Our clinics screen people at the door, and the staff who take temperatures and mouth swabs work within breathing distance of them.
We want a wheeled humanoid medical assistant robot, driven remotely, that meets a seated patient and does this work.

1. We need ten a year.
2. It works indoors on level, hard floors. It must pass an 800 mm clear doorway, turn round within a 1.4 m corridor and drive at 0.6 m/s or more.
3. It weighs 70 kg at most. It stays put without power, yet staff can roll it away with flat batteries.
4. It has a human-like head with moving eyes and mouth. The eyes are 1.15 to 1.45 m above the floor. The head turns at least 50 degrees each way, and nods and tilts sideways at least 10 degrees each way.
5. It reads skin temperature without contact, sees faces, speaks and shows pictures.
6. It swabs mouths 1.05 to 1.2 m above the floor and 300 mm beyond its own front edge. Our swabs have 2.5 mm shafts. The tool end carries 50 g.
7. The swab never presses with more than 3 N.
8. Whatever grips the swab is changed for each patient and can be autoclaved.
9. Patient and attendant can each stop all powered motion. The arm must not drop when they do.
10. It can bar the way about 1 m above the floor, and the bar yields to 5 N at its end.
11. It carries 2 kg of supplies within the patient's reach.
12. The supply is 12 V, rated 300 W. One charge lasts three hours, with a tenth of that time spent driving.

The maker is a small robot builder that machines, welds, wires and assembles in house. Its regular suppliers cast, mould, extrude and form plastics, print in polymer and metal, cut and fold sheet, wind springs, coat, and populate circuit boards.

The designer's answer:

**Reaching a mouth without rolling into the patient**

1. *The torso stands at the front of the cart.* The shoulder is 300 mm ahead of the wheels' middle and 1,050 mm high. With a 150 mm upper arm, a 350 mm forearm and the swab level, the tip reaches 615 mm ahead of the shoulder at 1.2 m height. The tray's front edge is 275 mm ahead of the shoulder, so 340 mm is left. A torso over the middle would be steadier, but even measured from the tyres' front it leaves only 615 - 375 = 240 mm. I accept a front-heavy cart.

2. *Five driven arm axes: shoulder pitch and swing, elbow, wrist pitch and swab spin.* Folded, the forearm lies across the chest, inside the wheels' width.

3. *A spring and a brake hold the shoulder.* After a stop the arm must stay where it is. A friction brake alone would have to exceed the arm's weight, and the servo would then lift weight and friction together. A torsion spring therefore takes part of the weight (8.8 N mm/degree x 120 degrees = 1.05 N m with the arm raised 25 degrees). An estimated 0.9 N m remains at most. Four sprung pads hold 4 x 42 N x 0.35 x 25 mm = 1.5 N m. At 34 N each they would hold 1.2, only a third more than the weight, and friction varies. The servo needs 0.9 + 1.5 = 2.4 N m and gives 3 N m lastingly (0.3 of its 10 N m stall). The C45 shaft runs in two 6805 bearings, and an Oldham disc keeps side load off the servo.

4. *Slit collars hold swing and elbow.* Drawn shut by springs of 57 N, they drag on the servo horns with an estimated 2.3 and 1.4 N m, against 1.5 and 0.8 N m of weight. Springs of 39 N would leave the swing only 0.1 N m in hand. Moving against both takes 3.8 and 2.2 N m. That is over the lasting 3.0 and 1.2 N m but under the set limits of 4.5 and 2.8, so these axes move briefly and rest on their collars. A third more friction would stall the swing, at 3.1 + 1.5 = 4.6 N m; its moves are to be tested.

5. *The swab gives by itself.* Its holder slides back 16 mm against about 0.1 N/mm, preloaded by 8 mm: 0.8 N at first, 0.1 x 24 = 2.4 N at the end. After 3 mm a magnet leaves its switch and the arm draws back. At 25 mm/s the other 13 mm last 0.5 s. Limiting servo torque instead would leave gear friction in the force on the patient.

**Turning in a corridor**

6. *Four fixed, driven wheels steer by skidding.* With a 400 mm wheelbase and 40 degrees of lock, steered wheels would swing the tray's corner through a circle of 2.1 m. On the spot that corner sweeps 2 x 619 = 1,239 mm.

7. *The wheelbase is short and the track wide.* With 63 kg loaded and friction of 0.8, each tyre resists with 124 N sideways. Turning needs 124 x 200/305 = 81 N at the rim, or 14 N m a wheel on average. The drivers allow 15. A 450 mm wheelbase would need 16.

8. *Worm gearmotors hold the cart without a brake.* A cross pin drives each wheel. With the four pins pulled, the hubs turn on their axles and the cart rolls by hand.

**A face that nods on a thin neck**

9. *A screw drives the nod.* At full nod the head's middle is 92 mm ahead of the axis: 1.5 kg x 9.81 x 0.092 = 1.35 N m. A standard servo mounted directly gives 1.2 N m lastingly. Instead a giant servo under the chest top turns a steep screw, whose nut is the rod under the chin, 49 mm ahead of the axis. The joint then has 3.7 N m lastingly. Thirty degrees of nod need 26.3 mm of stroke, or 263 degrees of screw at 36 mm lead. The servo has 270.

10. *Roll is direct, and turn is geared 30:20 on two thin bearings.* A tilting carrier holds both eyeballs, one with a camera and one with the thermometer. A second printed screw moves the jaw.

**Structure and covers at ten a year**

11. *The frame is welded from 25 x 1.5 steel tube.* Both 18 Ah batteries lie low between the axles.

12. *An aluminium spine, 40 x 40 x 3, carries the torso.* The torso's covers then carry neither arm nor head, and the main loom runs inside the spine. A 90 N push at the shoulders gives 59 N m at the lower cable port, or about 20 MPa.

13. *Each family gets a process without costly tools.* Joints, ribs and skull are sintered PA12, which suits shapes with servo pockets. Fits are bored, milled or reamed afterwards. The large, thin torso halves are vacuum-formed ABS with draft. A separate printed cap has the openings that a formed half can't. Hull and upper box are cut from 5052 sheet, and all but the hull's sides are folded.

14. *The tray is 5 mm cast acrylic.* 20 N at the middle of its front edge gives about 4 MPa at its screws.

**Stopping, supply and leads**

15. *Two latching stops in series hold one contactor in.* One is on the rear wall, the other in the patient's hand. Either cuts wheels and servos. Logic has its own battery and stays awake.

16. *Bought parts:* twelve serial-bus servos, gearmotors, wheels, flange bearings, batteries, drivers, converters, computer, screen, cameras, beacon and radio.

17. *Arm leads hang in a loop at the left flank,* long enough for the raised arm. Neck leads have slack in the chest. Each servo has a keyed socket and its own fuse.

**Making**

- Frame: saw, drill, weld, drill the bearing and motor holes from one jig, then coat.
- Aluminium covers: laser cut, brush edges, and fold all but the hull's sides. The upper box is also welded. Then coat.
- Shafts: turn, then mill or ream.
- Swab holder: print in biocompatible resin that bears the autoclave.
- Barrier strip: mill from 3 mm ABS sheet.

**Assembly and service**

1. Fit drives and hull panels, then pin on the wheels.
2. Raise the batteries on their tray through the floor.
3. Fit the board plate, spine, upper box and rear deck.
4. Add ribs, shoulder bar, the bench-built shoulder and the neck post.
5. Fit the torso front, tray, cap and chest.
6. Build neck, head, arm and barrier, then close the torso's back.

With the back off, the servo board and pitch servo are in reach. The batteries come down on a jack while the cart stands on blocks.

**Check against the brief**

1. Ten a year: met by the choice of processes; not costed.
2. Doorway: met, 700 mm wide. Corridor: 1.24 m with the bar raised, which fits; with the bar lowered its tip sweeps 1.48 m. The turn itself is to be tested: 14 of 15 N m leaves little in hand, and the front wheels carry more than the average. Speed: 40 rpm x 1.1 m = 0.73 m/s free; loaded speed to be tested.
3. Mass: about 61 kg by a sum of the pieces, under 70; to be weighed. Standing and rolling without power: met.
4. Head: met. Eyes at 1.25 to 1.34 m through nod and roll; turn 60, nod and tilt 15 degrees each way.
5. Sensors, screen and speech: fitted. The thermometer is rated at only 0.5 °C; screening to be tested.
6. Reach: met with the bar raised, 340 mm at the worst height. 50 g needs 0.055 N m at the wrist and the wrist's own weight about 0.02, against 0.09 lasting. That margin is thin, the leads pull on the wrist too, and the drag under 9 leaves it only short moves; to be tested with the pivot under 7 in place.
7. Swab force: 2.4 N along the swab by calculation; draw-back to be tested. Past the slide's 16 mm it's missed: a patient who leans in after a stop meets the stiff arm, so the foot needs a release or more travel, to be worked out. Sideways: missed. Only the swab's shaft gives there, and with the arm's weight behind it the swing servo can push with up to (4.5 + 1.5 - 2.3) N m / 0.65 m = 5.7 N. A patient who turns against the arm meets the drag as well: the elbow yields first, at up to (2.8 + 0.8 + 1.4) N m / 0.5 m = 10 N under power and (0.8 + 1.4) / 0.5 = 4.4 N after a stop, plus gear friction. The swab foot needs a sprung pivot that halts the arm and gives in every sideways direction below √(3² - 2.4²) = 1.8 N, as both pushes can act at once, and lower still if they make the slide drag. Its travel has to be worked out, and its weight cuts the wrist's margin.
8. Changeable holder: met; its 2.6 mm bore takes the 2.5 mm shaft. Autoclave life to be tested.
9. Stops: either opens the contactor, but if a contact welds, the wheels or the servos stay live. A second contactor in series, and read-back of both, must be added. Arm holding at shoulder, swing and elbow: to be tested; by estimate each drag is at least half as much again as the weight. At the wrist: missed, as it relies on gear friction. It needs a drag of its own, also half as much again as its weight, and how this fits into the wrist's ball has to be worked out. The wrist then takes 0.075 + 0.11 = 0.19 N m to move before the pivot's weight, over its lasting 0.09 but under its 0.3 stall, so it too can move only briefly.
10. Barrier: height met, 1.00 to 1.06 m. It reaches only about 80 mm past the tray and not past the wheels' sides; I ask the buyer how wide a way it must bar, which sets the strip's length. A push up or down meets 1.6 N m / 0.4 m = 4 N, plus the servo's gear friction. Pushed sideways, the thin strip has to bend. Both are to be tested.
11. Supplies: within reach, as the tray's edge is 300 mm from the mouth. Its strength for 2 kg isn't shown: at one front corner the stress under 14 about doubles, and the screw holes raise it further. Acrylic can craze there under lasting load, so its thickness has to be worked out and tested.
12. Power: about 210 W on the straight, met. Missed for seconds in spot turns, at up to about 550 W. I ask the buyer whether the supply may exceed its rating for those seconds. Running time: 18 Ah x 0.8 / 4 A = 3.6 h, to be tested.

The main weakness is tipping. An estimated 90 N forward at the shoulders tips the robot, so nobody may lean on it, and it would fail the push test for mobile medical equipment. Powered stops ramp at 1 m/s², against an estimated 4.6 that lifts the rear wheels. A stop button pressed at full speed has no such ramp. The worms can then lock the wheels, and at a friction of 0.8 the tyres brake with up to 7.8 m/s², enough to lift the rear wheels. This must be tested. Two swivel castors under the tray, ahead of the front tyres and just clear of the floor, must catch the robot in both cases. How far ahead has to be worked out from the push test and the 7.8 m/s²; they take room from the patient's feet.

**Not yet safe beside a patient**

The swab foot's changes under 7, the wrist's drag and the second contactor under 9, and the castors aren't yet in the model that follows. All of them hold up its release, and so do the tray's thickness under 11 and the buyer's answers under 10 and 12.

design.py (build123d, millimetres) builds the pieces and their assembly, and ends with product, the parts list, where each made piece names the folder of its shop programs. Its other words: bodies: what moves as one, the first standing still; joins: how the copies of a body hold; joints: a tree, each at 0 in the pose drawn; stops: copies that meet at the end of a range; loops: pins that close a linkage; couples: gears, screws, belts and cables; rolls: how it runs on the floor; springs: their two ends; cables: drawn only; order: each copy with the way it comes from, and how far; show: about six seconds of the product at work; along: threaded on before the wire is fixed; limbs: a latch, tab or flap that bends as part of its piece; carries: the load of its use; yearly: how many are made in a year; spec: the ratings, loads, sizes and flows of such a product; drives: what moves each axis; tools: tool points with their payload. Part 1 of 6:

FILE: design.py
"""Cira v 02: a remotely driven screening robot with a swab arm, a barrier and a humanoid head on a skid-steered cart."""

from bisect import bisect
from collections import defaultdict, namedtuple
from contextlib import contextmanager
from functools import cache
from math import acos, cos, degrees, dist, exp, pi, radians, sin, tan

from build123d import *


# ======================================================================== Sizes
LEFT, RIGHT, BACK, FRONT, UP, DOWN = (Vector(v) for v in ((1, 0, 0), (-1, 0, 0), (0, 1, 0), (0, -1, 0), (0, 0, 1), (0, 0, -1)))
SIDES = (1, -1)
CUT = Mode.SUBTRACT
PLAY = 0.3  # between printed pieces that move
TIGHT = 0.05  # a steel pin in a reamed nylon hole; the ridges of a grooved pin add 0.2
SEAT_GRIP = 0.08  # a bearing in its bored nylon seat
FIT_STOCK = 0.4  # a side: what is bored, milled or reamed in nylon is printed with this much on it
LEAD_IN = 0.4
SLOT_RUN = 1  # of two pegs, one stands in a hole and the other in a slot that is this much longer than wide
PILOT = {2.2: 1.7, 2.9: 2.3, 3.5: 2.8, 4.2: 3.3}  # tapping screws
CLEAR = {2: 2.4, 2.2: 2.6, 2.5: 2.9, 2.9: 3.3, 3: 3.4, 3.5: 4, 4: 4.5, 4.2: 4.8, 5: 5.5, 6: 6.6, 8: 9}
CLINCH = {4: (5.4, 7.9, 2), 5: (6.4, 8.7, 2), 6: (8.7, 11, 4)}  # shank, body, height
RIVET_NUT = {3: (5, 8), 5: (7, 9), 6: (9, 11)}  # body, length as set
SETTING_HOLE = 6.6  # for M5, where a weldment must be lined up
RING_BORE, RING_D, RING_W, RING_PLAY = 25, 37, 7, 0.04  # ball bearing 6805
STANDOFF_D, STANDOFF_H, BOARD_T = 4.2, 8, 1.6
PLUG_HOLE, PLUG_GROMMET = 18, 24  # a moulded USB-A plug, 15 x 7.5, passes both
DRILL_POINT = 0.3  # of the diameter

# Wheels and their drives
TYRE_D, TYRE_W, TREADS, TRACK, WHEELBASE = 350, 90, 32, 610, 400
GROOVE_DEEP, GROOVE_R = 2.4, 70
BEAD_D, BEAD_W, RIM_D = 152, 60, 172  # 6 inch rim
AXLE_Z = TYRE_D / 2
AXLE_D, AXLE_COLLAR, AXLE_THREAD, AXLE_RELIEF_D, AXLE_RELIEF = 20, 26, 16, 13, 4
AXLE_PLAY, AXLE_CHAMFER, AXLE_LAND = 0.03, 1, 2
AXLE_X, HUB_X, HUB_L, AXLE_END = 132, 262, 60, 349
# A cross pin drives each wheel. Pulled out by hand, it lets the greased hub turn on its axle, and the cart rolls without power
HUB_D, HUB_FLOAT, WHEEL_PIN_X, WHEEL_PIN_D, WHEEL_PIN_HOLE, WHEEL_PIN_SLOT = 32, 0.4, 315, 6, 6.1, 7.7
KEY_W, KEY_DEEP, KEY_ROOM = 6, 3.5, 2.8  # DIN 6885: the keyway's depth in shaft and hub
COUPLING_KEY_L, COUPLING_KEYWAY = 14, 18  # DIN 6885 B 6 x 6 x 14, in a keyway that is open at the axle's end
PLATE_T, BEARING_PLATE_X, MOTOR_PLATE_X = 4, 184, 92
UNIT_HOLES, UNIT_FLANGE, UNIT_H, UNIT_SET = 90, 11, 33, 29  # flange bearing UCFL204
# Two shoulder screws line up both units of an axle, and its spigot the motor, in holes that are drilled from one jig after welding
UNIT_BOLT, UNIT_BOLT_L, UNIT_BOLT_THREAD, MOTOR_SPIGOT, FITTED_PLAY = 12, 25, 16, 22, 0.1
MOTOR_CIRCLE, MOTOR_SHAFT, MOTOR_SHAFT_L, MOTOR_ANGLES = 51, 12, 27, (90, 210, 330)  # worm gearmotor: three M6
MOTOR_KEY_W, MOTOR_KEY_L, MOTOR_KEY_HIGH = 4, 16, 1.5  # DIN 6885 4 x 4 x 16
COUPLING_X, COUPLING_D, COUPLING_L, COUPLING_HUB, COUPLING_SET, COUPLING_HOLE = 105, 38, 40, 15, 7.5, 18

# Frame
TUBE, TUBE_WALL, TUBE_R = 25, 1.5, 3
FRAME_W, FRAME_FRONT, FRAME_BACK, FRAME_LOW, FRAME_TOP = 397, -260, 310, 115, 340
FRAME_L, FRAME_Y = FRAME_BACK - FRAME_FRONT, (FRAME_BACK + FRAME_FRONT) / 2
RAIL_X, RAIL_Z = (FRAME_W - TUBE) / 2, (FRAME_LOW + TUBE / 2, FRAME_TOP - TUBE / 2)
SIDE_L = FRAME_L - 4  # short of the hull's bends
CROSS_L, INNER_L, INNER_X, BATTERY_RAIL_Y = FRAME_W - 2 * TUBE, FRAME_L - 2 * TUBE, MOTOR_PLATE_X + PLATE_T + TUBE / 2, 107
WALL_SCREWS, LID_SCREWS, END_SCREWS, INNER_SCREWS = (-255, 0, 255), (-200, 200), (-120, 120), (-30,)  # along the rails
BATTERY = (181, 77, 167)  # 12 V 18 Ah block
BATTERY_Y, BATTERY_BOLT_Y, BATTERY_SHEET, BATTERY_SCREWS = BATTERY[1] / 2, 82, 2, (-55, 55)
BATTERY_Z, HATCH, KEYHOLE_D, KEYHOLE_RUN = FRAME_LOW, (194, 242), 12, 10
TERMINAL, TERMINAL_T = (76, 22, BATTERY[2] - 8), 3  # the plus tab's hole
SEAT_T, SEAT_BACK = 8, -130

# Hull and upper box: outlines as (y, z)
SKIN, DECK_T = 1.5, 2
HULL_FLOOR = FRAME_LOW - SKIN
NOSE = [(FRAME_FRONT - SKIN, FRAME_TOP), (FRAME_FRONT - SKIN, 316), (-332, 152), (-272, HULL_FLOOR), (FRAME_FRONT + TUBE, HULL_FLOOR)]
SKIRT = [(-300, 131), (-283, 56, 6), (-263, 56, 6), (-247, HULL_FLOOR, 3)]  # each side's front corner hangs down, inside the tyre's outline
BUFFER_AT, BUFFER_D, BUFFER_H, BUFFER_HOLE = (-274, 66), 16, 7, 6
BOX_W, BOX_FRONT, BOX_BACK, BOX_TOP, BOX_LOW, DECK_Z = 422, -385, 335, 592, 342, 476
BOX_INSIDE = BOX_W - 2 * SKIN
BOX_PLAY = 0.8  # each side of the board plate, for the coat, the bends and the welds; shims fill it at the screws
SHIM_W, SHIM_OVER = 14, 7
CHIN, BROW, RIDGE, VALLEY = (-266, BOX_LOW), (BOX_FRONT, 420), (-102, BOX_TOP), (45, DECK_Z)
LEDGE, BOX_LIP, BOX_LAP = 32, 14, 28  # the sides end below in a lip, and the rear wall laps round them
BOX_SCREWS = [(y, 357) for y in (-220, 40, 295)]
DECK_SCREWS = [(x, y) for x in (-90, 90) for y in (VALLEY[0] + 19, BOX_BACK - 19)]
TRAY_W, TRAY_L, TRAY_T, TRAY_FRONT = 460, 240, 5, -575
TRAY_SCREWS = [(s * x, y) for s in SIDES for x, y in ((185, -350), (130, -370))]
TRAY_STUDS = [(s * 175, -475) for s in SIDES]
PANEL_HOLE, PANEL_Z, PANEL_X = 22.3, 425, {"Stop button": 0, "Charge socket": 90}
MASTER_X, MASTER_D, MASTER_DEEP, MASTER_FLANGE, MASTER_T, MASTER_HOLES = -80, 58, 40, 72, 5, 55
# The patient holds the second stop switch, on its lead; between patients it hangs in a holster on the right flank
HOLSTER_AT, GRIP_D, GRIP_L, GLAND_AT, GLAND_D = (-236, -290, 555), 26, 90, (-178, -200), 12
HOLSTER_SCREWS = [(-195, HOLSTER_AT[1] + s * 9) for s in SIDES]
BEACON_X, BEACON_DOWN, BEACON_D, BEACON_BASE, BEACON_H, BEACON_CIRCLE = 142, 70, 108, 52, 148, 70
MODULE, MODULE_SCREWS, DECK_MODULE = (52, 74, 21), 84, (176, -282)
AERIAL = (118, -205)
PACK, PACK_AT = (86, 124, 66), (163, 268)
RANGER_UP, RANGER_SCREWS = 76, 34
FERRITE_D, FERRITE_L, FERRITE_BORE = 10, 34, 4.6  # on the leads that hang outside

# Board plate: each unit's place and its holes
PLATE_Z = FRAME_TOP + DECK_T
DRIVER, DRIVER_HOLES, DRIVER_AT = (89, 79), (81, 71), [(150, -60), (-150, -60)]
COMPUTER, COMPUTER_HOLES, COMPUTER_AT = (85, 56), (58, 49), (150, 276)  # its USB sockets face -x, with 57 free for the plugs
COMPUTER_OFFSET = 10  # the holes' middle, away from the sockets
CONTROL, CONTROL_HOLES, CONTROL_AT = (100, 70), (90, 60), (0, 245)
CONTROL_PLUGS = {"Supply": (-43.5, 2), "Right driver": (-28, -29), "Servo bus": (-8, -29), "Range sensor": (10, -29), "Left driver": (28, -29),
                 "Contactor": (-28, 29), "Rear stop": (-14, 29), "Hand stop": (-1, 29), "Beacon": (12, 29), "Receiver": (28, 29), "Fuse box": (-42, 15)}
POTTED = {"Contactor": ((-148, 100), 56), "Fuse box": ((-148, 228), 104), "Servo converter": ((0, 40), 86), "Logic converter": ((148, 165), 60),
          "Amplifier": ((148, 70), 50)}
LOOM_HOLES, LOOM_HOLE_D = [(0, -105), (0, 135), (74, 0), (-74, 0)], 30

# Spine and ribs
SPINE, SPINE_WALL, SPINE_LEAN, SPINE_Y = 40, 3, 11, -195
FOOT, FOOT_T, FOOT_Y, FOOT_HOLES = 100, 6, -185, 80
SPINE_Z, SPINE_TOP = PLATE_Z + FOOT_T, 996
SPINE_PORTS, SPINE_PORT_D = (395, 890), 25
# A blunt M4 x 8 through socket and spine ends flush with the duct. It works in shear, and gets 0.8 N m (1000 N) for the nylon under its head
RIB_T, SOCKET_H, SOCKET_WALL = 14, 26, 5
FOOT_RIB, WAIST_RIB, CHEST_RIB = BOX_TOP, 808, 986
FOOT_RIB_SCREWS = [(s * x, y) for s in SIDES for x, y in ((95, -270), (70, -345))]
SERVO_BOARD, SERVO_BOARD_HOLES, SERVO_BOARD_AT = (100, 50), (90, 40), (0, -345)
SERVO_PLUGS = {"Supply": (0, 17), "Bus": (-24, 19), "Thermometer": (24, 19), "Swab switch": (-36, 10)}
SERVO_ROW, SERVO_SOCKETS = -8, {"barrier": -44, "eye pan": -36.5, "eye tilt": -29, "jaw": -21.5, "head turn": -14, "neck roll": -6.5, "neck nod": 1,
                                "shoulder pitch": 10, "shoulder swing": 20, "elbow": 29, "wrist pitch": 36.5, "swab spin": 44}
BAR_Z, BAR_T = CHEST_RIB + RIB_T, 5
BAR_TOP = BAR_Z + BAR_T
BAR_SCREWS = [(s * 55, y) for s in SIDES for y in (-270, -390)]
MOUNT_SCREWS = [(x, y) for x in (92, 118) for y in (-270, -370)]
POST_SCREWS = [(x, y) for x in (-34, 34) for y in (-300, -330)]
BAR_PORTS, BAR_PORT_D, BAR_COLLAR_D = [(0, -268), (68, -318), (-68, -318)], 28, 32

# Torso rows: height, half width, front, back, fullness of the front
TORSO_FOOT, TORSO_TOP, TORSO_SEAM, TORSO_WALL, TORSO_DRAFT = BOX_TOP, 1100, -300, 2, 3
BACK_FULLNESS, TRIM = 2.3, 0.3  # trimmed edges stand back by this much
TORSO_ROWS = [(580, 141, -381, -210, 2.4), (640, 142, -383, -212, 2.4), (690, 136, -385, -219, 2.4), (740, 121, -385, -231, 2.3),
              (790, 103, -384, -243, 2.2), (830, 97, -386, -247, 2.2), (870, 106, -396, -245, 2.3), (920, 128, -412, -240, 2.5),
              (970, 148, -424, -235, 2.6), (1020, 161, -427, -233, 2.7), (1065, 165, -420, -234, 2.7), (1110, 156, -400, -243, 2.6)]
CAP_ROWS = [(TORSO_TOP, 159, -406, -240, 2.6), (1108, 153, -398, -245, 2.6), (1116, 138, -384, -253, 2.5), (1124, 100, -362, -266, 2.4),
            (1128, 56, -348, -282, 2.3)]
CAP_LEVELS = [TORSO_TOP, 1104, 1108, 1112, 1115, 1118, 1120.5, 1122.5, 1124.5, 1126, 1127, 1128]
SLEEVE_D, SLEEVE_END, SHOULDER_Z = 68, 170, 1050
SHELL_SCREWS = [(z, s * a) for s in SIDES for z, a in ((FOOT_RIB + 9, 74), (FOOT_RIB + 9, 125), (WAIST_RIB + 7, 140), (CHEST_RIB + 7, 125))]
CAP_SCREW_X, CAP_SEAT = 136, 1102
THROAT_BACK, THROAT_NOTCH = -350, (40, 1154)
# The throat narrows at its top, where the open jaw passes when the head is turned and rolled
THROAT_ROWS = [(1110, 66, -360, 0, 2.6), (1135, 56, -360, 0, 2.6), (1160, 49, -359, 0, 2.6), (1186, 36, -358, 0, 2.6)]
CAMERA_AT, CAMERA_PAD, CAMERA_STAND, CAMERA_D = (-128, -291), 1125, 26, 44

# Chest housing and screen
CHEST_W, CHEST_WALL, CHEST_TOP, CHEST_BACK = 194, 3, 1109, -353
CHEST = [(CHEST_BACK, CHEST_TOP), (-416, CHEST_TOP), (-468, 1002), (-462, 975), (-404, 922), (CHEST_BACK, 922)]
SCREEN, WINDOW = (170, 110, 6), (164, 100)
CLAMP_X, CLAMP_SCREWS = 89.5, (-35, 25)
CHEST_TOP_SCREWS = [(s * 72, -366) for s in SIDES]
CHEST_LOW_SCREWS = [(s * 64, 989) for s in SIDES]
CHEST_RIM = [(0, 19), (30, 17), (50, 12), (70, 1)]  # across and up the underside: its edge at the torso is cut back to a land of 1.3
CHEST_PORT, CHEST_PORT_D = (26, 968), 25
CHEST_LEADS = [(44, 0, 7), (108, 0, PLUG_HOLE)]  # in the underside, from the speaker, with their diameters
SPEAKER_D, SPEAKER_SCREWS, SPEAKER_X = 36, 44, -45

# Servos, from the face of the horn; the case's tail points along +x
Servo = namedtuple("Servo", "length width height offset ears drop ear_t holes screw screw_l stand horn_d horn_t spline circle bolt grip")
GIANT = Servo(66, 30, 58, 15, 84, 12, 4, (75, 17), 3.5, 13, 8, 31, 6, 8, 16, 3, 3.5)
STANDARD = Servo(40, 20, 38, 10, 54, 8, 2.5, (48, 10), 2.9, 9.5, 6, 24, 4.5, 6, 19, 3, 3.5)
MICRO = Servo(23, 12, 24, 6, 32.5, 6, 2, (28, 0), 2.2, 6.5, 5, 12.4, 3.5, 4, 9, 2, 2.5)
GIANT_OUTER_CIRCLE, MICRO_DISC = 24, 14.4
LEAD_GROOVE = 3.2  # for a servo's lead, along the tail of its pocket
FIT_D, FIT_GRIP, FIT_THREAD, FIT_HEAD = 4, 4, 4, (7, 3)  # M3 shoulder screws in reamed holes drive swing and elbow without slip
FIT_SLOT, FIT_SLOT_RUN = 4.04, 0.6  # at the swing horn one screw stands in a reamed hole and the opposite one in a milled slot; the other two have clearance
SERVO_STALL = {"Giant": (10, 6), "Sail": (2.4, 2), "Standard": (4, 2.7), "Light": (0.35, 0.8), "Micro": (0.3, 0.6)}  # N m and A, at 6 V
SERVO_DUTY = 0.3  # the part of its stall torque that a servo gives for good

# Arm, from where the shoulder's two axes cross; it reaches along -y, and the folded forearm along -x
ARM_X, ARM_RAISED, UPPER_ARM, FOREARM, FOREARM_DROP = 218, 25, 150, 350, 130
PITCH_HORN, FORK_WEB, FORK_WIDE = 117, (-47, -34), (-20, 26)
# The shoulder shaft runs in two 6805 bearings, and a snap ring keeps it in against the brake's springs
MOUNT_FACE, RINGS_X, SHAFT_END = 128, (130, 156), 166
SHAFT_X, SHAFT_D, SHAFT_STEP, SHAFT_FLOAT, DISC_D, DISC_T = 122, 24.98, 28, 0.3, 60, 5
SNAP_BORE, SNAP_D, SNAP_T, SNAP_GROOVE, SNAP_X = 24, 27, 1.2, 1.3, RINGS_X[1] + RING_W  # snap ring SW 25
# An Oldham disc slides 1 mm each way on two pins in the pitch horn, and across them on two dowels in the shaft, so the servo bears only torque
OLDHAM_D, OLDHAM_T, OLDHAM_SLOT, OLDHAM_PLAY = 36, 4, (7, 15), 0.04  # the slots' ends, from the middle
DRIVE_PIN_L, DRIVE_PLAY, DRIVE_DOWEL_L, DRIVE_DOWEL_DEEP = 4, 0.02, 10, 7
DRIVE_PINS, DRIVE_DOWELS = [(s * GIANT_OUTER_CIRCLE / 2, 0) for s in SIDES], [(0, s * 10) for s in SIDES]
HUB_GRIP, HUB_THREAD, HUB_DOWEL, HUB_DOWEL_L, HUB_DOWEL_OUT, HUB_DOWEL_DEEP = 12, 16, 4, 14, 6, 10
HUB_DOWELS = [(0, s * 8.5) for s in SIDES]
SPACER_L, BRACKET_T, BRACKET_TOP = RINGS_X[1] - RINGS_X[0] - RING_W, 10, 1072
FOOT_EDGE, BRACKET_PEG, BRACKET_PEGS = 85, 5, [(91, -290), (91, -350)]
# Four sprung pads drag on the disc with 4 x 42 N x 0.35 x 25 mm = 1.5 N m, more than the shoulder spring leaves of the arm's weight.
# On its free spring a pad still stands 4.3 deep in its bore
PAD_D, PAD_T, PAD_CIRCLE, PAD_ANGLES = 8, 10, 50, (45, 135, 225, 315)
PAD_SPRING_D, PAD_SPRING_WIRE, PAD_SPRING_COILS, PAD_SPRING_FREE, PAD_SPRING_L = 7.5, 1, 4, 17.2, 12.5
# Slit collars drag on the rims of the swing and elbow horns, each drawn shut by a spring of 57 N. At a friction of 0.25 they hold 2.3 and 1.4 N m,
# against 1.5 and 0.8 at most of the arm's weight; their screws set them
Collar = namedtuple("Collar", "servo reach room yoke hand")  # the screw and the yoke from the axis, the free radius, the side of the screw's head
SWING_COLLAR, ELBOW_COLLAR = Collar(GIANT, 29, 33.5, 28, -1), Collar(STANDARD, 17.5, 22.5, 25, 1)
COLLAR_WALL, COLLAR_HIGH, COLLAR_LUGS, COLLAR_SLIT = 2.5, 9, (-10.5, 6), (-4.5, -3)  # lugs and slit along the screw, from the spring's seat
DRAG_SPRING_D, DRAG_SPRING_WIRE, DRAG_SPRING_COILS, DRAG_SPRING_FREE, DRAG_SPRING_L = 5.8, 1, 4, 11, 8.5
SWING_HORN, ELBOW_HORN, SHOULDER_ROOF, ELBOW_ROOF = -42, -63, 34, -9
CHEEK_T, PIVOT_D, PIVOT_HEAD = 8, 7.98, (12, 1.5)  # the 8 f7 pin is tight in its cheek, and slides into the 608 bearing with medium retaining compound
# The shoulder spring, 9 N mm a degree: it leaves 0.9 N m at most of the arm's weight, either way, in any pose that clears the torso
SPRING_WIRE, SPRING_R, SPRING_COILS, SPRING_PITCH, SPRING_BEND, SPRING_LEGS, SPRING_WOUND = 2.5, 25, 5, 3.1, 5, (5, 9), 120
SPRING_FLOOR, SPRING_GROOVE, SPRING_X = 151.5, (44.5, 57.5), 153.5
SIDE_PLATE_X, SIDE_PLATE_T = 26, 3
LEAD_CLAMP, LEAD_CLAMP_SCREWS, LEAD_CLAMP_Y, LEAD_CLAMP_Z, RADIO_LEAD = (30, 16, 8), [(s * 9, 2) for s in SIDES], -73, -87, 4
SIDE_PLATE = [(-88, 2), (-84, -22), (-108, -62), (-104, -92, 6), (-34, -88, 14), (-12, -70, 8), (18, 22, 4), (-52, 10)]
ELBOW_HALF, ELBOW_SEAM = 26, -78
TUBE_D, TUBE_T, TUBE_START, TUBE_END, SPIGOT, SPIGOT_BORE = 44, 2, 26, 27, 22, 24
WEBCAM_X, WEBCAM, WEBCAM_SCREWS = 236, (110, 40, 20), 50
TOOL_DROOP, WRIST_BALL, WRIST_GAP, WRIST_CHEEKS, DOME = 15, 39, 23, (-15.5, 18), 64
WRIST_PIN = 3
TOOL_DROP, SPIN_HORN, SWAB_TIP, SWAB_L, SWAB_D, SWAB_SCREW_Z = 44, -36, 100, 43, 2.5, 62.5
# The holder slides back on the foot's stem against a spring of 0.8 to 2.4 N, and after 3 mm its magnet leaves the switch that halts the arm
HOLDER, HOLDER_Z, HOLDER_L, GIVE, STEM, STEM_END, STEM_PLAY, MOUTH_FLARE = (15, 9), 23, 68, 16, (5.8, 4.8), 40, 0.15, 1.1
TONGUE_X, TONGUE_ROOT, TONGUE_W, TONGUE_END, BARB, BARB_Z = (4.2, 5.6), 3.5, 4, 30, 0.8, 26
GIVE_SPRING_D, GIVE_SPRING_WIRE, GIVE_SPRING_COILS, GIVE_SPRING_FREE, GIVE_SPRING_L = 3, 0.28, 31, 36, 28
HALL, HALL_Z, MAGNET_D, MAGNET_T = (4.1, 1.5, 3), 25.7, 3, 1
RADIO, RADIO_X, RADIO_SCREWS = (40, 72, 18), -12, 50

# Barrier
BARRIER_AT, BARRIER_OUT, BARRIER_DROOP = (-194, -286, 1060), 20, 8
BARRIER_L, BARRIER_W, BARRIER_T, HUB_T = 400, 30, 3, 8
BARRIER_BOSS, BARRIER_DOG, BARRIER_PLAY, BARRIER_DOGS = 10, 4, 0.2, [(s * 11, 0) for s in SIDES]

# Neck, from the nod axis
NOD_Y, NOD_Z, ROD_REACH, NOD_RANGE = -331, 1184, 49, 15
ROD_D, ROD_FOOT_D, ROD_FOOT_T, ROD_LOW, ROD_HIGH, NOD_SCREW_L = 27, 38, 5.4, -54, -14, 44
# The rod slides over a smooth sleeve, which leaves a step of 2 mm and no gap for a finger
NECK_SLEEVE, NECK_SLEEVE_H, FOOT_SKIN, FOOT_BEAD, FOOT_LEDGE, SKIRT_SHORT = (18.8, 22.4), 36, 1.2, 0.4, 1.8, 2
# Springy arms in the foot's rim, one after each of the horn's screws, hold the sleeve; their barbs slope both ways, so a hand pulls it off again
FOOT_ARM_T, FOOT_SLIT = 1.5, 0.8
FOOT_ARM_ROOT, FOOT_BARB_START, FOOT_ARM_END, FOOT_SLIT_END = 15, 62, 72, 75  # degrees from the screw
THREAD_CORE, THREAD_D, THREAD_LEAD, THREAD_STARTS = 9, 13, 36, 3  # printed round thread
BLOCK_HALF, FORK_T, PIN_D = 17, 7, 5
ROLL_Z, ROLL_HORN, TURN_Y, ROLLED, YOKE_BAR = 18, 21, -40, 11, (24, 33)
SHROUD_FRONT, SHROUD_WALL, SHROUD_SCREWS = 33, 2.5, [(-7, 20), (7, 20)]
SHROUD_SEAM = ((30, 26), (120, -30))  # the lap that slants down each side, as (y, z)
SHROUD_ROWS = [(-43, 84, 0, 114, 2), (-20, 77, 0, 113, 2), (10, 66, 0, 111, 2), (46, 44, 0, 100, 2)]

# Head, from the middle between the ears at the height of the eyes
HEAD_Y, HEAD_Z = -24, 99  # from where the roll and turn axes cross
CROWN, MOUTH, HEAD_WALL, SEAM = 102, -70, 3, 0.4
HEAD_ROWS = [(-74, 55, -88, 48, 1.8), (-60, 60, -89, 58, 1.9), (-45, 65, -88, 71, 2.1), (-25, 69, -88, 86, 2.3), (0, 71, -89, 96, 2.5),
             (25, 71, -91, 100, 2.5), (50, 69, -88, 97, 2.5), (70, 63, -80, 88, 2.4), (85, 53, -67, 73, 2.3), (95, 38, -48, 52, 2.1),
             (100, 22, -27, 31, 2), (102, 8, -10, 11, 2)]
CROWN_LEVELS = [30, 35, 41, 48, 55, 62, 69, 75, 81, 86, 90, 93.5, 96.5, 98.8, 100.4, 101.4, 102]
FACE_STEPS = (0, 3, 6, 9, 12, 16, 20, 25, 30, 36, 43, 51, 60, 70, 80, 90)
NOSE_ROWS = [(-50, 0, 11), (-45, 4, 11), (-39, 15, 11), (-33, 18, 11), (-20, 12, 10), (-5, 5, 8), (8, 1, 8), (20, 0, 9)]  # height, stand, width
# Features: across, height, width, tallness, stand
FACE_BUMPS = [(13, -39, 6, 6, 6), (42, -26, 16, 16, 3), (0, -65, 20, 6, 4), (28, 20, 22, 7, 1.5)]  # nostrils, cheeks, lip, brows
EYE_SOCKETS = [(22, 3, 14, 13, -5), (33, 0, 11, 9, 2)]
JAW_WIDEST, JAW_BACK = -25, -17
JAW_ROWS = [(-119, 8, -60, -15, 2), (-116, 18, -72, -10, 2), (-108, 30, -81, -5, 2), (-95, 41, -84, 0, 1.9), (-82, 47, -85, 0, 1.8), (-68, 50, -86, 0, 1.8)]
JAW_BUMPS = [(0, -76, 18, 5, 4), (0, -88, 18, 5, -2), (0, -104, 16, 9, 2)]  # lip, crease, chin
LIP_NOTCH_X, LIP_NOTCH_D = 13, 4.5
BROW_SEAM, MASK_SEAM, SIDE_SEAM, CROWN_SEAM = 25, -49, -37, 16
NAPE_RIM = [(27, 22), (47, 22), (49, 26), (47, 34), (42, 49), (35, 62), (27, 66)]  # as (x, y): blunts the inside of the skull's slanted lower edge
BAND_BACK, BAND_Z, BAND_STAND = 42, (30, 90), 6  # the raised band from each ear toward the crown
EAR_Y, EAR_Z, EAR_D, EAR_X, EAR_T, EAR_CIRCLE, EAR_HOLES = 8, 2, 84, 72.5, 6, 68, 14
EYE_X, EYE_Y, EYE_D, EYE_OPEN, LENS_D, EYE_LEVER = 31, -66, 30, (33, 16), 13, 16
# Screws through the shells, as (height, angle from the front)
BOSS_DEEP, HEAD_SINK = 6, 1.6
LIP_SCREW, MASK_SCREWS, BROW_SCREWS, SKULL_SCREWS = (-52, 19), [(17, 51), (-25, 51)], [(44, 24), (100.4, 80)], [(-57, 106), (98, 155)]
# Inside the head
POST_SQUARE, BASE_Z, BASE_T = 14, -60, 4
GEAR_MODULE, GEAR_TEETH, PINION_TEETH, GEAR_Z, GEAR_W, BACKLASH = 1.5, 30, 20, -42, 14, 0.3
PINION_Y, TURN_HORN = -HEAD_Y - GEAR_MODULE * (GEAR_TEETH + PINION_TEETH) / 2, -22
BRIDGE_Z, BRIDGE_T, PILLARS = 2, 8, [(s * 28.5, y) for s in SIDES for y in (0, 41)]
JAW_PIVOT, JAW_LEVER, JAW_RANGE, JAW_SCREW_Y, JAW_HORN, JAW_SCREW_L = -22, 50, 15, 63, 4, 32
JAW_PIN, EYE_PIN = 4, 3
HINGE_X, HINGE_T, HINGE_SCREWS = 33.3, 5, [(-30, -66), (-42, -66)]
TILT_HORN, TILT_Z, TILT_ARM, PAN_Y, PAN_HORN, LINK_T = 16.5, -32, (16, -15), -62, 10.6, 2.5


def frame(origin, z=UP, x=None):
    return Location(Plane(origin, z_dir=z) if x is None else Plane(origin, x_dir=x, z_dir=z))


def point(place, *p):
    return (place * Pos(*p)).position


def way(place, v):
    return point(place, v) - place.position


def on_panel(a, b, x, run):
    """A place on the outside of a panel that runs from corner a to corner b of a side outline."""
    along = Vector(0, b[0] - a[0], b[1] - a[1]).normalized()
    return frame(Vector(x, *a) + along * run, LEFT.cross(along), LEFT)


# Where the links stand
WORLD = Location()
SPINE_AT = Pos(0, SPINE_Y, SPINE_Z) * Rot(SPINE_LEAN, 0, 0)
ARM = Pos(ARM_X, TORSO_SEAM, SHOULDER_Z) * Rot(-ARM_RAISED, 0, 0)
SPRING_AT = ARM * frame((SPRING_X - ARM_X, 0, 0), LEFT, UP)
SHAFT_AT = ARM * frame((SHAFT_X - ARM_X, 0, 0), LEFT, FRONT)
LEAD_CLAMP_AT = frame((SIDE_PLATE_X, LEAD_CLAMP_Y, LEAD_CLAMP_Z), LEFT, BACK)
ELBOW = ARM * Pos(0, -UPPER_ARM, 0)
WRIST = ELBOW * Pos(-FOREARM, 0, -FOREARM_DROP)
NECK = Pos(0, NOD_Y, NOD_Z)
ROLL = NECK * Pos(0, TURN_Y, ROLL_Z) * Rot(0, -ROLLED, 0)
HEAD = ROLL * Pos(0, HEAD_Y, HEAD_Z)
MASTER_AT = frame((MASTER_X, BOX_BACK, PANEL_Z), BACK, LEFT)
BEACON_AT = on_panel(RIDGE, VALLEY, BEACON_X, BEACON_DOWN)
RANGER_AT = on_panel(CHIN, BROW, 0, RANGER_UP)
SCREEN_AT = on_panel(CHEST[2], CHEST[1], 0, dist(CHEST[1], CHEST[2]) / 2)
SPEAKER_AT = on_panel(CHEST[4], CHEST[3], SPEAKER_X, 52)
CRADLE_AT = Pos(113, -312, 805) * Rot(0, -12, 0) * Rot(-28, 0, 0) * frame((0, 0, 0), LEFT, DOWN)
CRADLE_SCREWS = [(WAIST_RIB + 7, 62), (WAIST_RIB + 7, 99)]
RADIO_FERRITE, SIDE_FERRITES = Pos(10, -16, -268), [Pos(218, -89, 392) * Rot(198, 0, 0), Pos(222, -158, 477)]

# Where each servo's horn stands in its link
PITCH_SERVO = frame((PITCH_HORN, TORSO_SEAM, SHOULDER_Z), LEFT, FRONT)
PITCH_SEAT = frame((PITCH_HORN - ARM_X, 0, 0), LEFT, FRONT)
SWING_SERVO = frame((0, 0, SWING_HORN), DOWN, FRONT)
ELBOW_SERVO = frame((0, -UPPER_ARM, ELBOW_HORN), DOWN, BACK)
WRIST_SERVO = frame((0, WRIST_CHEEKS[1], 0), BACK, LEFT)
SPIN_SERVO = Rot(0, -TOOL_DROOP, 0) * frame((SPIN_HORN, 0, -TOOL_DROP), RIGHT, BACK)
BARRIER_SERVO = Pos(BARRIER_AT) * Rot(0, 0, -BARRIER_OUT) * frame((0, 0, 0), RIGHT, DOWN)
NOD_SERVO = frame((0, NOD_Y - ROD_REACH, CHEST_TOP + 1), UP, LEFT)
ROLL_SERVO = frame((0, ROLL_HORN, ROLL_Z), BACK, DOWN)
ROLL_SEAT = Pos(0, -TURN_Y, -ROLL_Z) * ROLL_SERVO
TURN_SERVO = frame((0, PINION_Y, TURN_HORN), DOWN, BACK)
JAW_SERVO = frame((0, JAW_SCREW_Y, JAW_HORN), DOWN, LEFT)
TILT_SERVO = frame((TILT_HORN, EYE_Y, TILT_Z), LEFT, BACK)
PAN_SERVO = frame((0, PAN_Y, PAN_HORN), DOWN, LEFT)


# ======================================================================== Features
def outline(corners):
    """A face through corners (u, v) or (u, v, radius)."""
    at = [Vector(c[0], c[1]) for c in corners]
    ends, arcs = [], []
    for k, corner in enumerate(corners):
        r = corner[2] if len(corner) > 2 else 0
        a, b = ((at[i % len(at)] - at[k]).normalized() for i in (k - 1, k + 1))
        half = acos(a.dot(b)) / 2
        ends.append((at[k] + a * (r / tan(half)), at[k] + b * (r / tan(half))))
        arcs.append(r and Edge.make_three_point_arc(ends[k][0], at[k] + (a + b).normalized() * (r / sin(half) - r), ends[k][1]))
    edges = []
    for k, arc in enumerate(arcs):
        start, end = ends[k][1], ends[(k + 1) % len(at)][0]
        edges += [arc] * bool(arc) + ([Edge.make_line(start, end)] if (end - start).length > 1e-6 else [])
    face = Face(Wire(edges))
    return face if face.normal_at().Z > 0 else -face


def folded(path, t):
    """Corners of a sheet of thickness t, bent at radius t, that lies to the left of the path."""
    at = [Vector(p) for p in path]
    runs = [(b - a).normalized() for a, b in zip(at, at[1:])]
    near, far = [], []
    for p, a, b in zip(at, [runs[0], *runs], [*runs, runs[-1]]):
        turn = a.cross(b).Z
        q = p + UP.cross(a + b) * (t / (1 + a.dot(b)))
        radii = (0, 0) if abs(turn) < 1e-9 else (2 * t, t) if turn > 0 else (t, 2 * t)
        near.append((p.X, p.Y, radii[0]))
        far.append((q.X, q.Y, radii[1]))
    return near + far[::-1]


def rounded(u, v, r=0):
    return [(u[0], v[0], r), (u[1], v[0], r), (u[1], v[1], r), (u[0], v[1], r)]


def both(size):
    return -size / 2, size / 2


def grid(pitch, at=(0, 0)):
    return [(at[0] + i * pitch[0] / 2, at[1] + j * pitch[1] / 2) for i in SIDES for j in SIDES]


def circle_of(d, angles):
    return [(d / 2 * cos(radians(a)), d / 2 * sin(radians(a))) for a in angles]


def prism(axis, corners, span, mode=Mode.ADD):
    """An outline extruded along x (corners as y, z), y (x, z) or z (x, y) over a span."""
    low, high = sorted(span)
    plane = {"x": Plane.YZ.offset(low), "y": Plane.XZ.offset(-high), "z": Plane.XY.offset(low)}[axis]
    add(extrude(plane * outline(corners), high - low, dir=plane.z_dir, mode=Mode.PRIVATE), mode=mode)


def block(x, y, z, r=0, mode=Mode.ADD):
    prism("z", rounded(x, y, r), z, mode)


def turned(corners, mode=Mode.ADD):
    """An outline (radius, z) revolved about z."""
    add(revolve(Plane.XZ * outline(corners), Axis.Z, mode=Mode.PRIVATE), mode=mode)


def sector(corners, start, end, mode=Mode.ADD):
    """An outline (radius, z) revolved about z from one angle to another."""
    add(revolve(Plane.XZ * outline(corners), Axis.Z, end - start, mode=Mode.PRIVATE).rotate(Axis.Z, start), mode=mode)


def peg(start, along, d, length, lead=0, mode=Mode.ADD):
    """A round boss, with a lead-in at its far end."""
    with Locations(frame(start, along)):
        if lead:
            turned([(0, 0), (d / 2, 0), (d / 2, length - lead), (d / 2 - lead, length), (0, length)], mode)
        else:
            Cylinder(d / 2, length, align=(Align.CENTER, Align.CENTER, Align.MIN), mode=mode)


def strut(start, end, d):
    peg(start, Vector(end) - Vector(start), d, (Vector(end) - Vector(start)).length)


def bores(starts, along, d, depth, lead=0):
    """Holes from their mouths, with a lead-in."""
    with Locations(*[frame(start, along) for start in starts]):
        if lead:
            turned([(0, 0), (d / 2 + lead, 0), (d / 2, lead), (d / 2, depth), (0, depth)], CUT)
        else:
            Cylinder(d / 2, depth, align=(Align.CENTER, Align.CENTER, Align.MIN), mode=CUT)


def slot(mouth, width, run, depth, lead=0):
    """Along the x of the place at its mouth, longer than wide by run, with a lead-in."""
    with Locations(mouth):
        block(both(width + run), both(width), (0, depth), width / 2, CUT)
        if lead:
            rim = outline(rounded(both(width + run + 2 * lead), both(width + 2 * lead), width / 2 + lead))
            add(extrude(rim, lead, taper=45, mode=Mode.PRIVATE), mode=CUT)


def blind(starts, along, d, depth):
    """Drilled holes that end in the drill's point."""
    with Locations(*[frame(start, along) for start in starts]):
        turned([(0, 0), (d / 2, 0), (d / 2, depth), (0, depth + DRILL_POINT * d)], CUT)


def level(spots, z):
    return [(x, y, z) for x, y in spots]


def screw_seats(heads, along, d, grip, sink=0):
    """Clearance holes from where the heads bear, and counterbores behind them."""
    bores(heads, along, CLEAR[d], grip)
    if sink:
        bores(heads, -Vector(along), 1.9 * d + 0.7, sink)


def ear_holes(servo):
    middle = servo.length / 2 - servo.offset
    return sorted(set(grid(servo.holes, (middle, 0))))


def ear_faces(servo):
    """The ears' face toward the horn, and their far face."""
    return -servo.stand - servo.drop, -servo.stand - servo.drop - servo.ear_t


def horn_holes(servo, circle=None):
    return circle_of(circle or servo.circle, (90, 270) if servo is MICRO else (0, 90, 180, 270) if circle else (45, 135, 225, 315))


def servo_bed(servo, place, thick=0, near=False):
    """Pocket, lead groove and pilot holes for a servo, in a frame of this thickness behind its ears (near: on the horn's side of them)."""
    face, into = (ear_faces(servo)[0], 1) if near else (ear_faces(servo)[1], -1)
    middle = servo.length / 2 - servo.offset
    with Locations(place):
        if thick:
            block((middle - servo.ears / 2 - 2, middle + servo.ears / 2 + 2), both(servo.width + 8), (face, face + into * thick), 3)
        block((-servo.offset - PLAY, servo.length - servo.offset + PLAY), both(servo.width + 2 * PLAY),
              (-servo.stand - servo.height - PLAY, -servo.stand + PLAY), mode=CUT)
        if not near:
            tail, aside = servo.length - servo.offset, (servo.width + 2 * PLAY - LEAD_GROOVE) / 2 * (servo is MICRO)
            block((tail, tail + LEAD_GROOVE), (aside - LEAD_GROOVE / 2, aside + LEAD_GROOVE / 2), (-servo.stand - servo.height - PLAY, face), mode=CUT)
        bores(level(ear_holes(servo), face), UP * into, PILOT[servo.screw], servo.screw_l - servo.ear_t + 1)


def horn_seat(servo, place, sink=0, circle=None, pilot=False):
    """Screw holes for a piece that sits on a servo's horn, and the pilot that centres it."""
    with Locations(place):
        screw_seats(level(horn_holes(servo, circle), servo.grip), DOWN, servo.bolt, servo.grip, sink)
        if pilot:
            peg((0, 0, 0), DOWN, servo.spline - 0.2, 1.5, LEAD_IN)


def fitted_seat(spots, place, sink, slotted=False):
    """Reamed holes for the shoulder screws of a horn, and room for their heads. slotted: only the first is reamed, and the third is a slot along x."""
    with Locations(place):
        bores(level(spots[:1] if slotted else spots, FIT_GRIP), DOWN, FIT_D, FIT_GRIP)
        if slotted:
            slot(Pos(spots[2]), FIT_SLOT, FIT_SLOT_RUN, FIT_GRIP)
            bores(level(spots[1::2], FIT_GRIP), DOWN, CLEAR[FIT_D], FIT_GRIP)
        bores(level(spots, FIT_GRIP), UP, FIT_HEAD[0] + 0.6, sink)


def thread(z, length, play=0, mode=Mode.ADD):
    """The steep three-start printed thread; one crest points along +x at z = 0."""
    mean, swell, count = (THREAD_D + THREAD_CORE) / 4 + play, (THREAD_D - THREAD_CORE) / 4, 8 * THREAD_STARTS
    phase = 360 * z / THREAD_LEAD
    points = [Vector(mean + swell * cos(2 * pi * k / 8), 0, z).rotate(Axis.Z, phase + 360 * k / count) for k in range(count)]
    section = Face(Wire([Edge.make_spline(points, periodic=True)]))
    add(Solid.extrude_linear_with_rotation(section, (0, 0, z), (0, 0, length), 360 * length / THREAD_LEAD), mode=mode)


def gear_outline(teeth):
    """Involute teeth of 20 degrees; one points along +x."""
    pitch = GEAR_MODULE * teeth / 2
    base, tip, root = pitch * cos(radians(20)), pitch + GEAR_MODULE, pitch - 1.25 * GEAR_MODULE
    unwound = lambda r: degrees(tan(a := acos(min(base / r, 1))) - a)
    half = lambda r: 90 / teeth - degrees(BACKLASH / 4 / pitch) + unwound(pitch) - unwound(r)
    at = lambda r, angle: Vector(r, 0).rotate(Axis.Z, angle)
    radii, edges = [root + (tip - root) * k / 5 for k in range(6)], []
    for k in range(teeth):
        middle, step = 360 * k / teeth, 360 / teeth
        edges += [Edge.make_spline([at(r, middle - half(r)) for r in radii]),
                  Edge.make_three_point_arc(at(tip, middle - half(tip)), at(tip, middle), at(tip, middle + half(tip))),
                  Edge.make_spline([at(r, middle + half(r)) for r in radii[::-1]]),
                  Edge.make_three_point_arc(at(root, middle + half(root)), at(root, middle + step / 2), at(root, middle + step - half(root)))]
    return Face(Wire(edges))


# ======================================================================== Sculpted bodies
def between(rows, z):
    """The row at height z, on curves that pass through the given rows and never overshoot them."""
    k = min(max(bisect([row[0] for row in rows], z) - 1, 0), len(rows) - 2)
    step = rows[k + 1][0] - rows[k][0]
    t = (z - rows[k][0]) / step

    def slope(i, j):
        p, q = ((rows[m + 1][j] - rows[m][j]) / (rows[m + 1][0] - rows[m][0]) for m in (max(i - 1, 0), min(i, len(rows) - 2)))
        return 2 * p * q / (p + q) if p * q > 0 else 0

    return [(1 + 2 * t) * (1 - t) ** 2 * rows[k][j] + t * (1 - t) ** 2 * step * slope(k, j)
            + t * t * (3 - 2 * t) * rows[k + 1][j] + t * t * (t - 1) * step * slope(k + 1, j) for j in range(1, len(rows[0]))]


def girth(rows, z, angle, widest, inset=0):
    """A point of the level section at z; angle runs from the front (0) over the left side (90) to the back."""
    half, front, back, fullness = between(rows, z)
    s, c = sin(radians(angle)), cos(radians(angle))
    power = fullness if c > 0 else BACK_FULLNESS
    r = (abs(s) ** power + abs(c) ** power) ** (-1 / power)
    depth = widest - front if c > 0 else back - widest
    return Vector((half - inset) * r * s, widest - (depth - inset) * r * c, z)


def outward(surface, z, angle):
    """The outward normal of a sculpted surface."""
    return (surface(z, angle + 0.5) - surface(z, angle - 0.5)).cross(surface(z + 0.5, angle) - surface(z - 0.5, angle)).normalized()


def sculpted(surface, levels, steps=(0, 15, 30, 45, 60, 75, 90), side=0, draft=0):
    """A loft through level sections of a surface; side -1 or 1 gives its front or its back half alone."""
    fan = [-a for a in steps[:0:-1]] + list(steps)
    sections = []
    for z in levels:
        edges = []
        for half, angles in ((-1, fan), (1, range(90, 271, 15))):
            points = [surface(z, a) for a in angles]
            pace = radians(abs(surface(z, 90 + 90 * half).Y - points[0].Y))
            ways = [Vector(-tan(radians(draft)), s) * half * pace for s in SIDES]
            edges.append(Edge.make_line(points[0], points[-1]) if side == -half else Edge.make_spline(points, ways, parameters=list(angles), scale=False))
        sections.append(Wire(edges))
    return Solid.make_loft(sections)


def spaced(low, high, step):
    count = round((high - low) / step)
    return [low + (high - low) * k / count for k in range(count + 1)]


def relief(bumps, x, z):
    """How far the features stand forward of the plain face at (x, z)."""
    return sum(high * exp(-((abs(x) - at_x) / wide) ** 2 - ((z - at_z) / tall) ** 2) for at_x, at_z, wide, tall, high in bumps)


def head_surface(z, angle):
    p = girth(HEAD_ROWS, z, angle, 0)
    if p.Y >= 0:
        return p
    high, wide = between(NOSE_ROWS, min(max(z, NOSE_ROWS[0][0]), NOSE_ROWS[-1][0]))
    return p - Vector(0, (high * exp(-abs(p.X / wide) ** 2.4) + relief(FACE_BUMPS + EYE_SOCKETS, p.X, z)) * min(-p.Y / 30, 1), 0)


def head_lining(z, angle):
    p = girth(HEAD_ROWS, z + max(z, 0) * HEAD_WALL / (CROWN - HEAD_WALL), angle, 0, HEAD_WALL)
    return Vector(p.X, p.Y - relief(EYE_SOCKETS, p.X, z) * min(max(-p.Y / 30, 0), 1), z)


def jaw_surface(z, angle):
    p = girth(JAW_ROWS, z, angle, JAW_WIDEST)
    return p - Vector(0, relief(JAW_BUMPS, p.X, z) * min(max((JAW_WIDEST - p.Y) / 20, 0), 1), 0)


def torso_surface(z, angle, inset=0):
    p = girth(TORSO_ROWS, z, angle, TORSO_SEAM)
    if not inset:
        return p
    n = outward(torso_surface, z, angle)
    return p - Vector(n.X, n.Y * (abs(angle) % 180 != 90), 0) * (inset / (1 - n.Z ** 2))


@cache
def torso_body(inset=0, side=0, low=TORSO_FOOT, high=TORSO_TOP):
    return sculpted(lambda z, a: torso_surface(z, a, inset), spaced(low, high, min(11, (high - low) / 3)), side=side, draft=TORSO_DRAFT)


@cache
def head_body():
    return sculpted(head_surface, spaced(MOUTH, 26, 3) + CROWN_LEVELS, FACE_STEPS)


@cache
def head_shell():
    levels = spaced(MOUTH - 2, 26, 7) + [z * (CROWN - HEAD_WALL) / CROWN for z in CROWN_LEVELS]
    return head_body() - sculpted(head_lining, levels, (0, 8, 16, 24, 32, 45, 60, 75, 90))


# ======================================================================== Frame
def rail(length, holes):
    """Square tube along y, with holes for rivet nuts, as (y, face, thread), in one wall each."""
    with BuildPart() as part:
        with BuildSketch(Plane.XZ):
            RectangleRounded(TUBE, TUBE, TUBE_R)
            RectangleRounded(TUBE - 2 * TUBE_WALL, TUBE - 2 * TUBE_WALL, TUBE_R - TUBE_WALL, mode=CUT)
        extrude(amount=length / 2, both=True)
        for y, face, thread_d in holes:
            bores([BACK * y + face * TUBE / 2], -face, RIVET_NUT[thread_d][0], TUBE / 2)
    return part.part


RAIL_HOLES = {"Side rail": [(y, LEFT, 5) for y in WALL_SCREWS] + [(y, UP, 5) for y in LID_SCREWS], "Cross rail": [(y, LEFT, 5) for y in END_SCREWS],
              "Inner rail": [(y, UP, 5) for y in INNER_SCREWS], "Battery rail": [(y, DOWN, 6) for y in BATTERY_SCREWS]}


def make_side_rail():
    return rail(SIDE_L, RAIL_HOLES["Side rail"])


def make_cross_rail():
    return rail(CROSS_L, RAIL_HOLES["Cross rail"])


def make_battery_rail():
    return rail(CROSS_L, RAIL_HOLES["Battery rail"])


def make_inner_rail():
    return rail(INNER_L, RAIL_HOLES["Inner rail"])


UNIT_BOLTS = [(s * UNIT_HOLES / 2, 0) for s in SIDES]


def make_bearing_plate():
    """About the axle; it stands between the lower and the upper side rail."""
    low, high = FRAME_LOW + TUBE - AXLE_Z, FRAME_TOP - TUBE - AXLE_Z
    with BuildPart() as part:
        with BuildSketch():
            add(outline([(-59, low), (59, low), (59, 35, 20), (45, high), (-45, high), (-59, 35, 20)]))
            Circle(15, mode=CUT)
            with Locations(UNIT_BOLTS):
                Circle((UNIT_BOLT + FITTED_PLAY) / 2, mode=CUT)
            with Locations((0, 85)):
                RectangleRounded(54, 70, 18, mode=CUT)
        extrude(amount=PLATE_T)
    return part.part

def make_motor_plate(bore=MOTOR_SPIGOT + FITTED_PLAY):
    """About the axle; it hangs from the inner rail."""
    with BuildPart() as part:
        with BuildSketch():
            add(outline([(-34, -30, 12), (34, -30, 12), (34, 155, 2), (-34, 155, 2)]))
            Circle(bore / 2, mode=CUT)
            with Locations(circle_of(MOTOR_CIRCLE, MOTOR_ANGLES)):
                Circle(CLEAR[6] / 2, mode=CUT)
            with Locations((0, 85)):
                SlotOverall(80, 28, rotation=90, mode=CUT)
        extrude(amount=PLATE_T)
    return part.part


def make_spine_seat():
    """About the middle of the spine's foot, with four M8 threads."""
    with BuildPart() as part:
        with BuildSketch():
            add(outline(rounded(both(2 * INNER_X - TUBE), (FRAME_FRONT + TUBE - FOOT_Y, SEAT_BACK - FOOT_Y), 3)))
            Circle(26, mode=CUT)
            with Locations(grid((FOOT_HOLES, FOOT_HOLES))):
                Circle(4, mode=CUT)
        extrude(amount=SEAT_T)
    return part.part


HATCH_SCREWS = [(x, s * BATTERY_RAIL_Y) for x in BATTERY_SCREWS for s in SIDES]


def make_battery_tray():
    """The hatch in the hull's floor. With its four screws slackened it still hangs in their keyholes; slid aside, it comes down on a jack, with both
    batteries unplugged, while the cart stands on blocks 180 high."""
    half = BATTERY[0] / 2 + 2.5 + BATTERY_SHEET
    with BuildPart() as part:
        prism("y", folded([(-half, 24), (-half, 0), (half, 0), (half, 24)], BATTERY_SHEET), both(2 * BATTERY_BOLT_Y + 12))
        block(both(2 * half - 16), both(HATCH[1] - 4), (0, BATTERY_SHEET), 6)
        bores([(0, s * BATTERY_BOLT_Y, 0) for s in SIDES], UP, CLINCH[6][0], BATTERY_SHEET)
        with BuildSketch():
            with Locations([(x - KEYHOLE_RUN / 2, y) for x, y in HATCH_SCREWS]):
                SlotCenterToCenter(KEYHOLE_RUN, CLEAR[6] + 0.4)
            with Locations([(x - KEYHOLE_RUN, y) for x, y in HATCH_SCREWS]):
                Circle(KEYHOLE_D / 2)
        extrude(amount=BATTERY_SHEET, mode=CUT)
    return part.part


def make_battery_bar():
    with BuildPart() as part:
        prism("y", folded([(-17, 14), (-17, 0), (17, 0), (17, 14)], BATTERY_SHEET), both(2 * BATTERY_BOLT_Y + 20))
        bores([(0, s * BATTERY_BOLT_Y, 0) for s in SIDES], UP, CLEAR[6], BATTERY_SHEET)
    return part.part


COLLAR_X = BEARING_PLATE_X + PLATE_T + UNIT_H
AXLE_SEATS = [x - AXLE_X for x in (COLLAR_X, HUB_X, HUB_X + HUB_L + HUB_FLOAT, AXLE_END)]  # collar from, to; the washer's shoulder; the end
AXLE_RELIEF_AT, AXLE_PIN_AT = AXLE_SEATS[2] + AXLE_LAND, WHEEL_PIN_X - AXLE_X


def make_stub_axle():
    """Along z from its inner end; keyway and pin slot face +y. The nut clamps its washer to a shoulder, and the hub floats with its pin."""
    collar, hub, washer, end = AXLE_SEATS
    r, c, relief = (AXLE_D - AXLE_PLAY) / 2, AXLE_CHAMFER, AXLE_RELIEF_AT
    with BuildPart() as part:
        turned([(0, 0), (r - c, 0), (r, c), (r, collar), (AXLE_COLLAR / 2, collar), (AXLE_COLLAR / 2, hub), (r, hub), (r, washer - LEAD_IN), (r - LEAD_IN, washer),
                (AXLE_THREAD / 2, washer), (AXLE_THREAD / 2, relief), (AXLE_RELIEF_D / 2, relief), (AXLE_RELIEF_D / 2, relief + AXLE_RELIEF),
                (AXLE_THREAD / 2, relief + AXLE_RELIEF), (AXLE_THREAD / 2, end - 1.5 * c), (AXLE_THREAD / 2 - 1.5 * c, end), (0, end)])
        prism("y", rounded(both(WHEEL_PIN_HOLE), [AXLE_PIN_AT + z for z in both(WHEEL_PIN_SLOT)], WHEEL_PIN_HOLE / 2), both(AXLE_D), CUT)
        prism("y", rounded(both(KEY_W), (-KEY_W, COUPLING_KEYWAY), KEY_W / 2), (AXLE_D / 2 - KEY_DEEP, AXLE_D), CUT)
    return part.part


# ======================================================================== Hull and upper box
HULL_SCREWS = [(FRAME_Y + y, z) for y in WALL_SCREWS for z in RAIL_Z]
FLOOR_SCREWS = [(s * RAIL_X, FRAME_Y + y) for s in SIDES for y in LID_SCREWS]
PLATE_SCREWS = FLOOR_SCREWS + [(s * INNER_X, FRAME_Y + y) for s in SIDES for y in INNER_SCREWS]


def make_hull_side():
    with BuildPart() as part:
        with BuildSketch():
            add(outline([NOSE[0], NOSE[1], (*NOSE[2], 3), *SKIRT, (FRAME_BACK + SKIN, HULL_FLOOR, 3), (FRAME_BACK + SKIN, FRAME_TOP)]))
            with Locations([(s * WHEELBASE / 2, AXLE_Z) for s in SIDES]):
                SlotOverall(126, 66, mode=CUT)
            with Locations(HULL_SCREWS):
                Circle(SETTING_HOLE / 2, mode=CUT)
            with Locations(BUFFER_AT):
                Circle(BUFFER_HOLE / 2, mode=CUT)
        extrude(amount=SKIN)
    return part.part


def make_hull_nose():
    with BuildPart() as part:
        prism("x", folded(NOSE, SKIN), both(FRAME_W))
        bores([(x, NOSE[0][0], RAIL_Z[1]) for x in END_SCREWS], BACK, SETTING_HOLE, SKIN)
        bores([(x, FRAME_FRONT + TUBE / 2, HULL_FLOOR) for x in END_SCREWS], UP, SETTING_HOLE, SKIN)
    return part.part


def make_hull_floor():
    """Floor and tail of the hull, with the hatch through which the batteries come out"""
    tail = FRAME_BACK + SKIN
    with BuildPart() as part:
        prism("x", folded([(NOSE[-1][0] + 0.5, HULL_FLOOR), (tail, HULL_FLOOR), (tail, FRAME_TOP)], SKIN), both(FRAME_W))
        bores(level(FLOOR_SCREWS, HULL_FLOOR), UP, SETTING_HOLE, SKIN)
        bores([(x, tail, z) for x in END_SCREWS for z in RAIL_Z], FRONT, SETTING_HOLE, SKIN)
        block((-HATCH[0] / 2, HATCH[0] / 2 + KEYHOLE_RUN), both(HATCH[1]), (HULL_FLOOR, FRAME_LOW), 3, CUT)
        with Locations([(0, 0, z) for z in range(200, 290, 20)]):  # the batteries' air
            prism("y", rounded(both(120), both(6), 3), (FRAME_BACK, tail), CUT)
    return part.part


STANDOFFS = [p for at in DRIVER_AT for p in grid(DRIVER_HOLES, at)] + grid(CONTROL_HOLES, CONTROL_AT)
COMPUTER_SCREWS = grid(COMPUTER_HOLES, (COMPUTER_AT[0] + COMPUTER_OFFSET, COMPUTER_AT[1]))
POTTED_SCREWS = {name: [(x, y + s * pitch / 2) for s in SIDES] for name, ((x, y), pitch) in POTTED.items()}


def make_board_plate():
    """Carries the electrics, and the upper box on its two flanges"""
    half = BOX_INSIDE / 2 - BOX_PLAY
    with BuildPart() as part:
        prism("y", folded([(-half, FRAME_TOP + 28), (-half, FRAME_TOP), (half, FRAME_TOP), (half, FRAME_TOP + 28)], DECK_T), (FRAME_FRONT + 2, BOX_BACK - 8))
        for spots, d in ((PLATE_SCREWS, SETTING_HOLE), (grid((FOOT_HOLES, FOOT_HOLES), (0, FOOT_Y)), CLEAR[8]), (LOOM_HOLES, LOOM_HOLE_D),
                         (STANDOFFS + COMPUTER_SCREWS, STANDOFF_D), (sum(POTTED_SCREWS.values(), []), CLINCH[4][0])):
            bores(level(spots, FRAME_TOP), UP, d, DECK_T)
        bores([(-half, y, z) for y, z in BOX_SCREWS], LEFT, CLINCH[5][0], BOX_INSIDE)
    return part.part


def box_side(side):
    """A flat side, with its lower edge folded out to a lip."""
    inner, low, rear = BOX_INSIDE / 2, BOX_LOW + 2 * SKIN, BOX_BACK - 2 * SKIN
    front = CHIN[0] + (BROW[0] - CHIN[0]) * (low - CHIN[1]) / (BROW[1] - CHIN[1])
    prism("x", [(front, low), (*BROW, 3), (BOX_FRONT, BOX_TOP, 3), (*RIDGE, 3), (*VALLEY, SKIN), (rear, DECK_Z, 3), (rear, low)], (side * inner, side * BOX_W / 2))
    prism("y", [(side * x, z, r) for x, z, r in folded([(inner, low + SKIN), (inner, BOX_LOW), (BOX_W / 2 + BOX_LIP, BOX_LOW)], SKIN)], (front, rear))
    bores([(side * inner, y, z) for y, z in BOX_SCREWS], LEFT * side, SETTING_HOLE, SKIN)


def make_box_side_left():
    with BuildPart() as part:
        box_side(1)
    return part.part


def make_box_side_right():
    with BuildPart() as part:
        box_side(-1)
    return part.part


def spine_y(z):
    return SPINE_Y - (z - SPINE_Z) * tan(radians(SPINE_LEAN))


BEACON_SCREWS = circle_of(BEACON_CIRCLE, (90, 210, 330))
DECK_MODULE_SCREWS = [(DECK_MODULE[0], DECK_MODULE[1] + s * MODULE_SCREWS / 2) for s in SIDES]
DECK_PORT, REAR_PORT = (70, -165), (60, 364)
MASTER_SCREWS = grid((MASTER_HOLES, MASTER_HOLES))
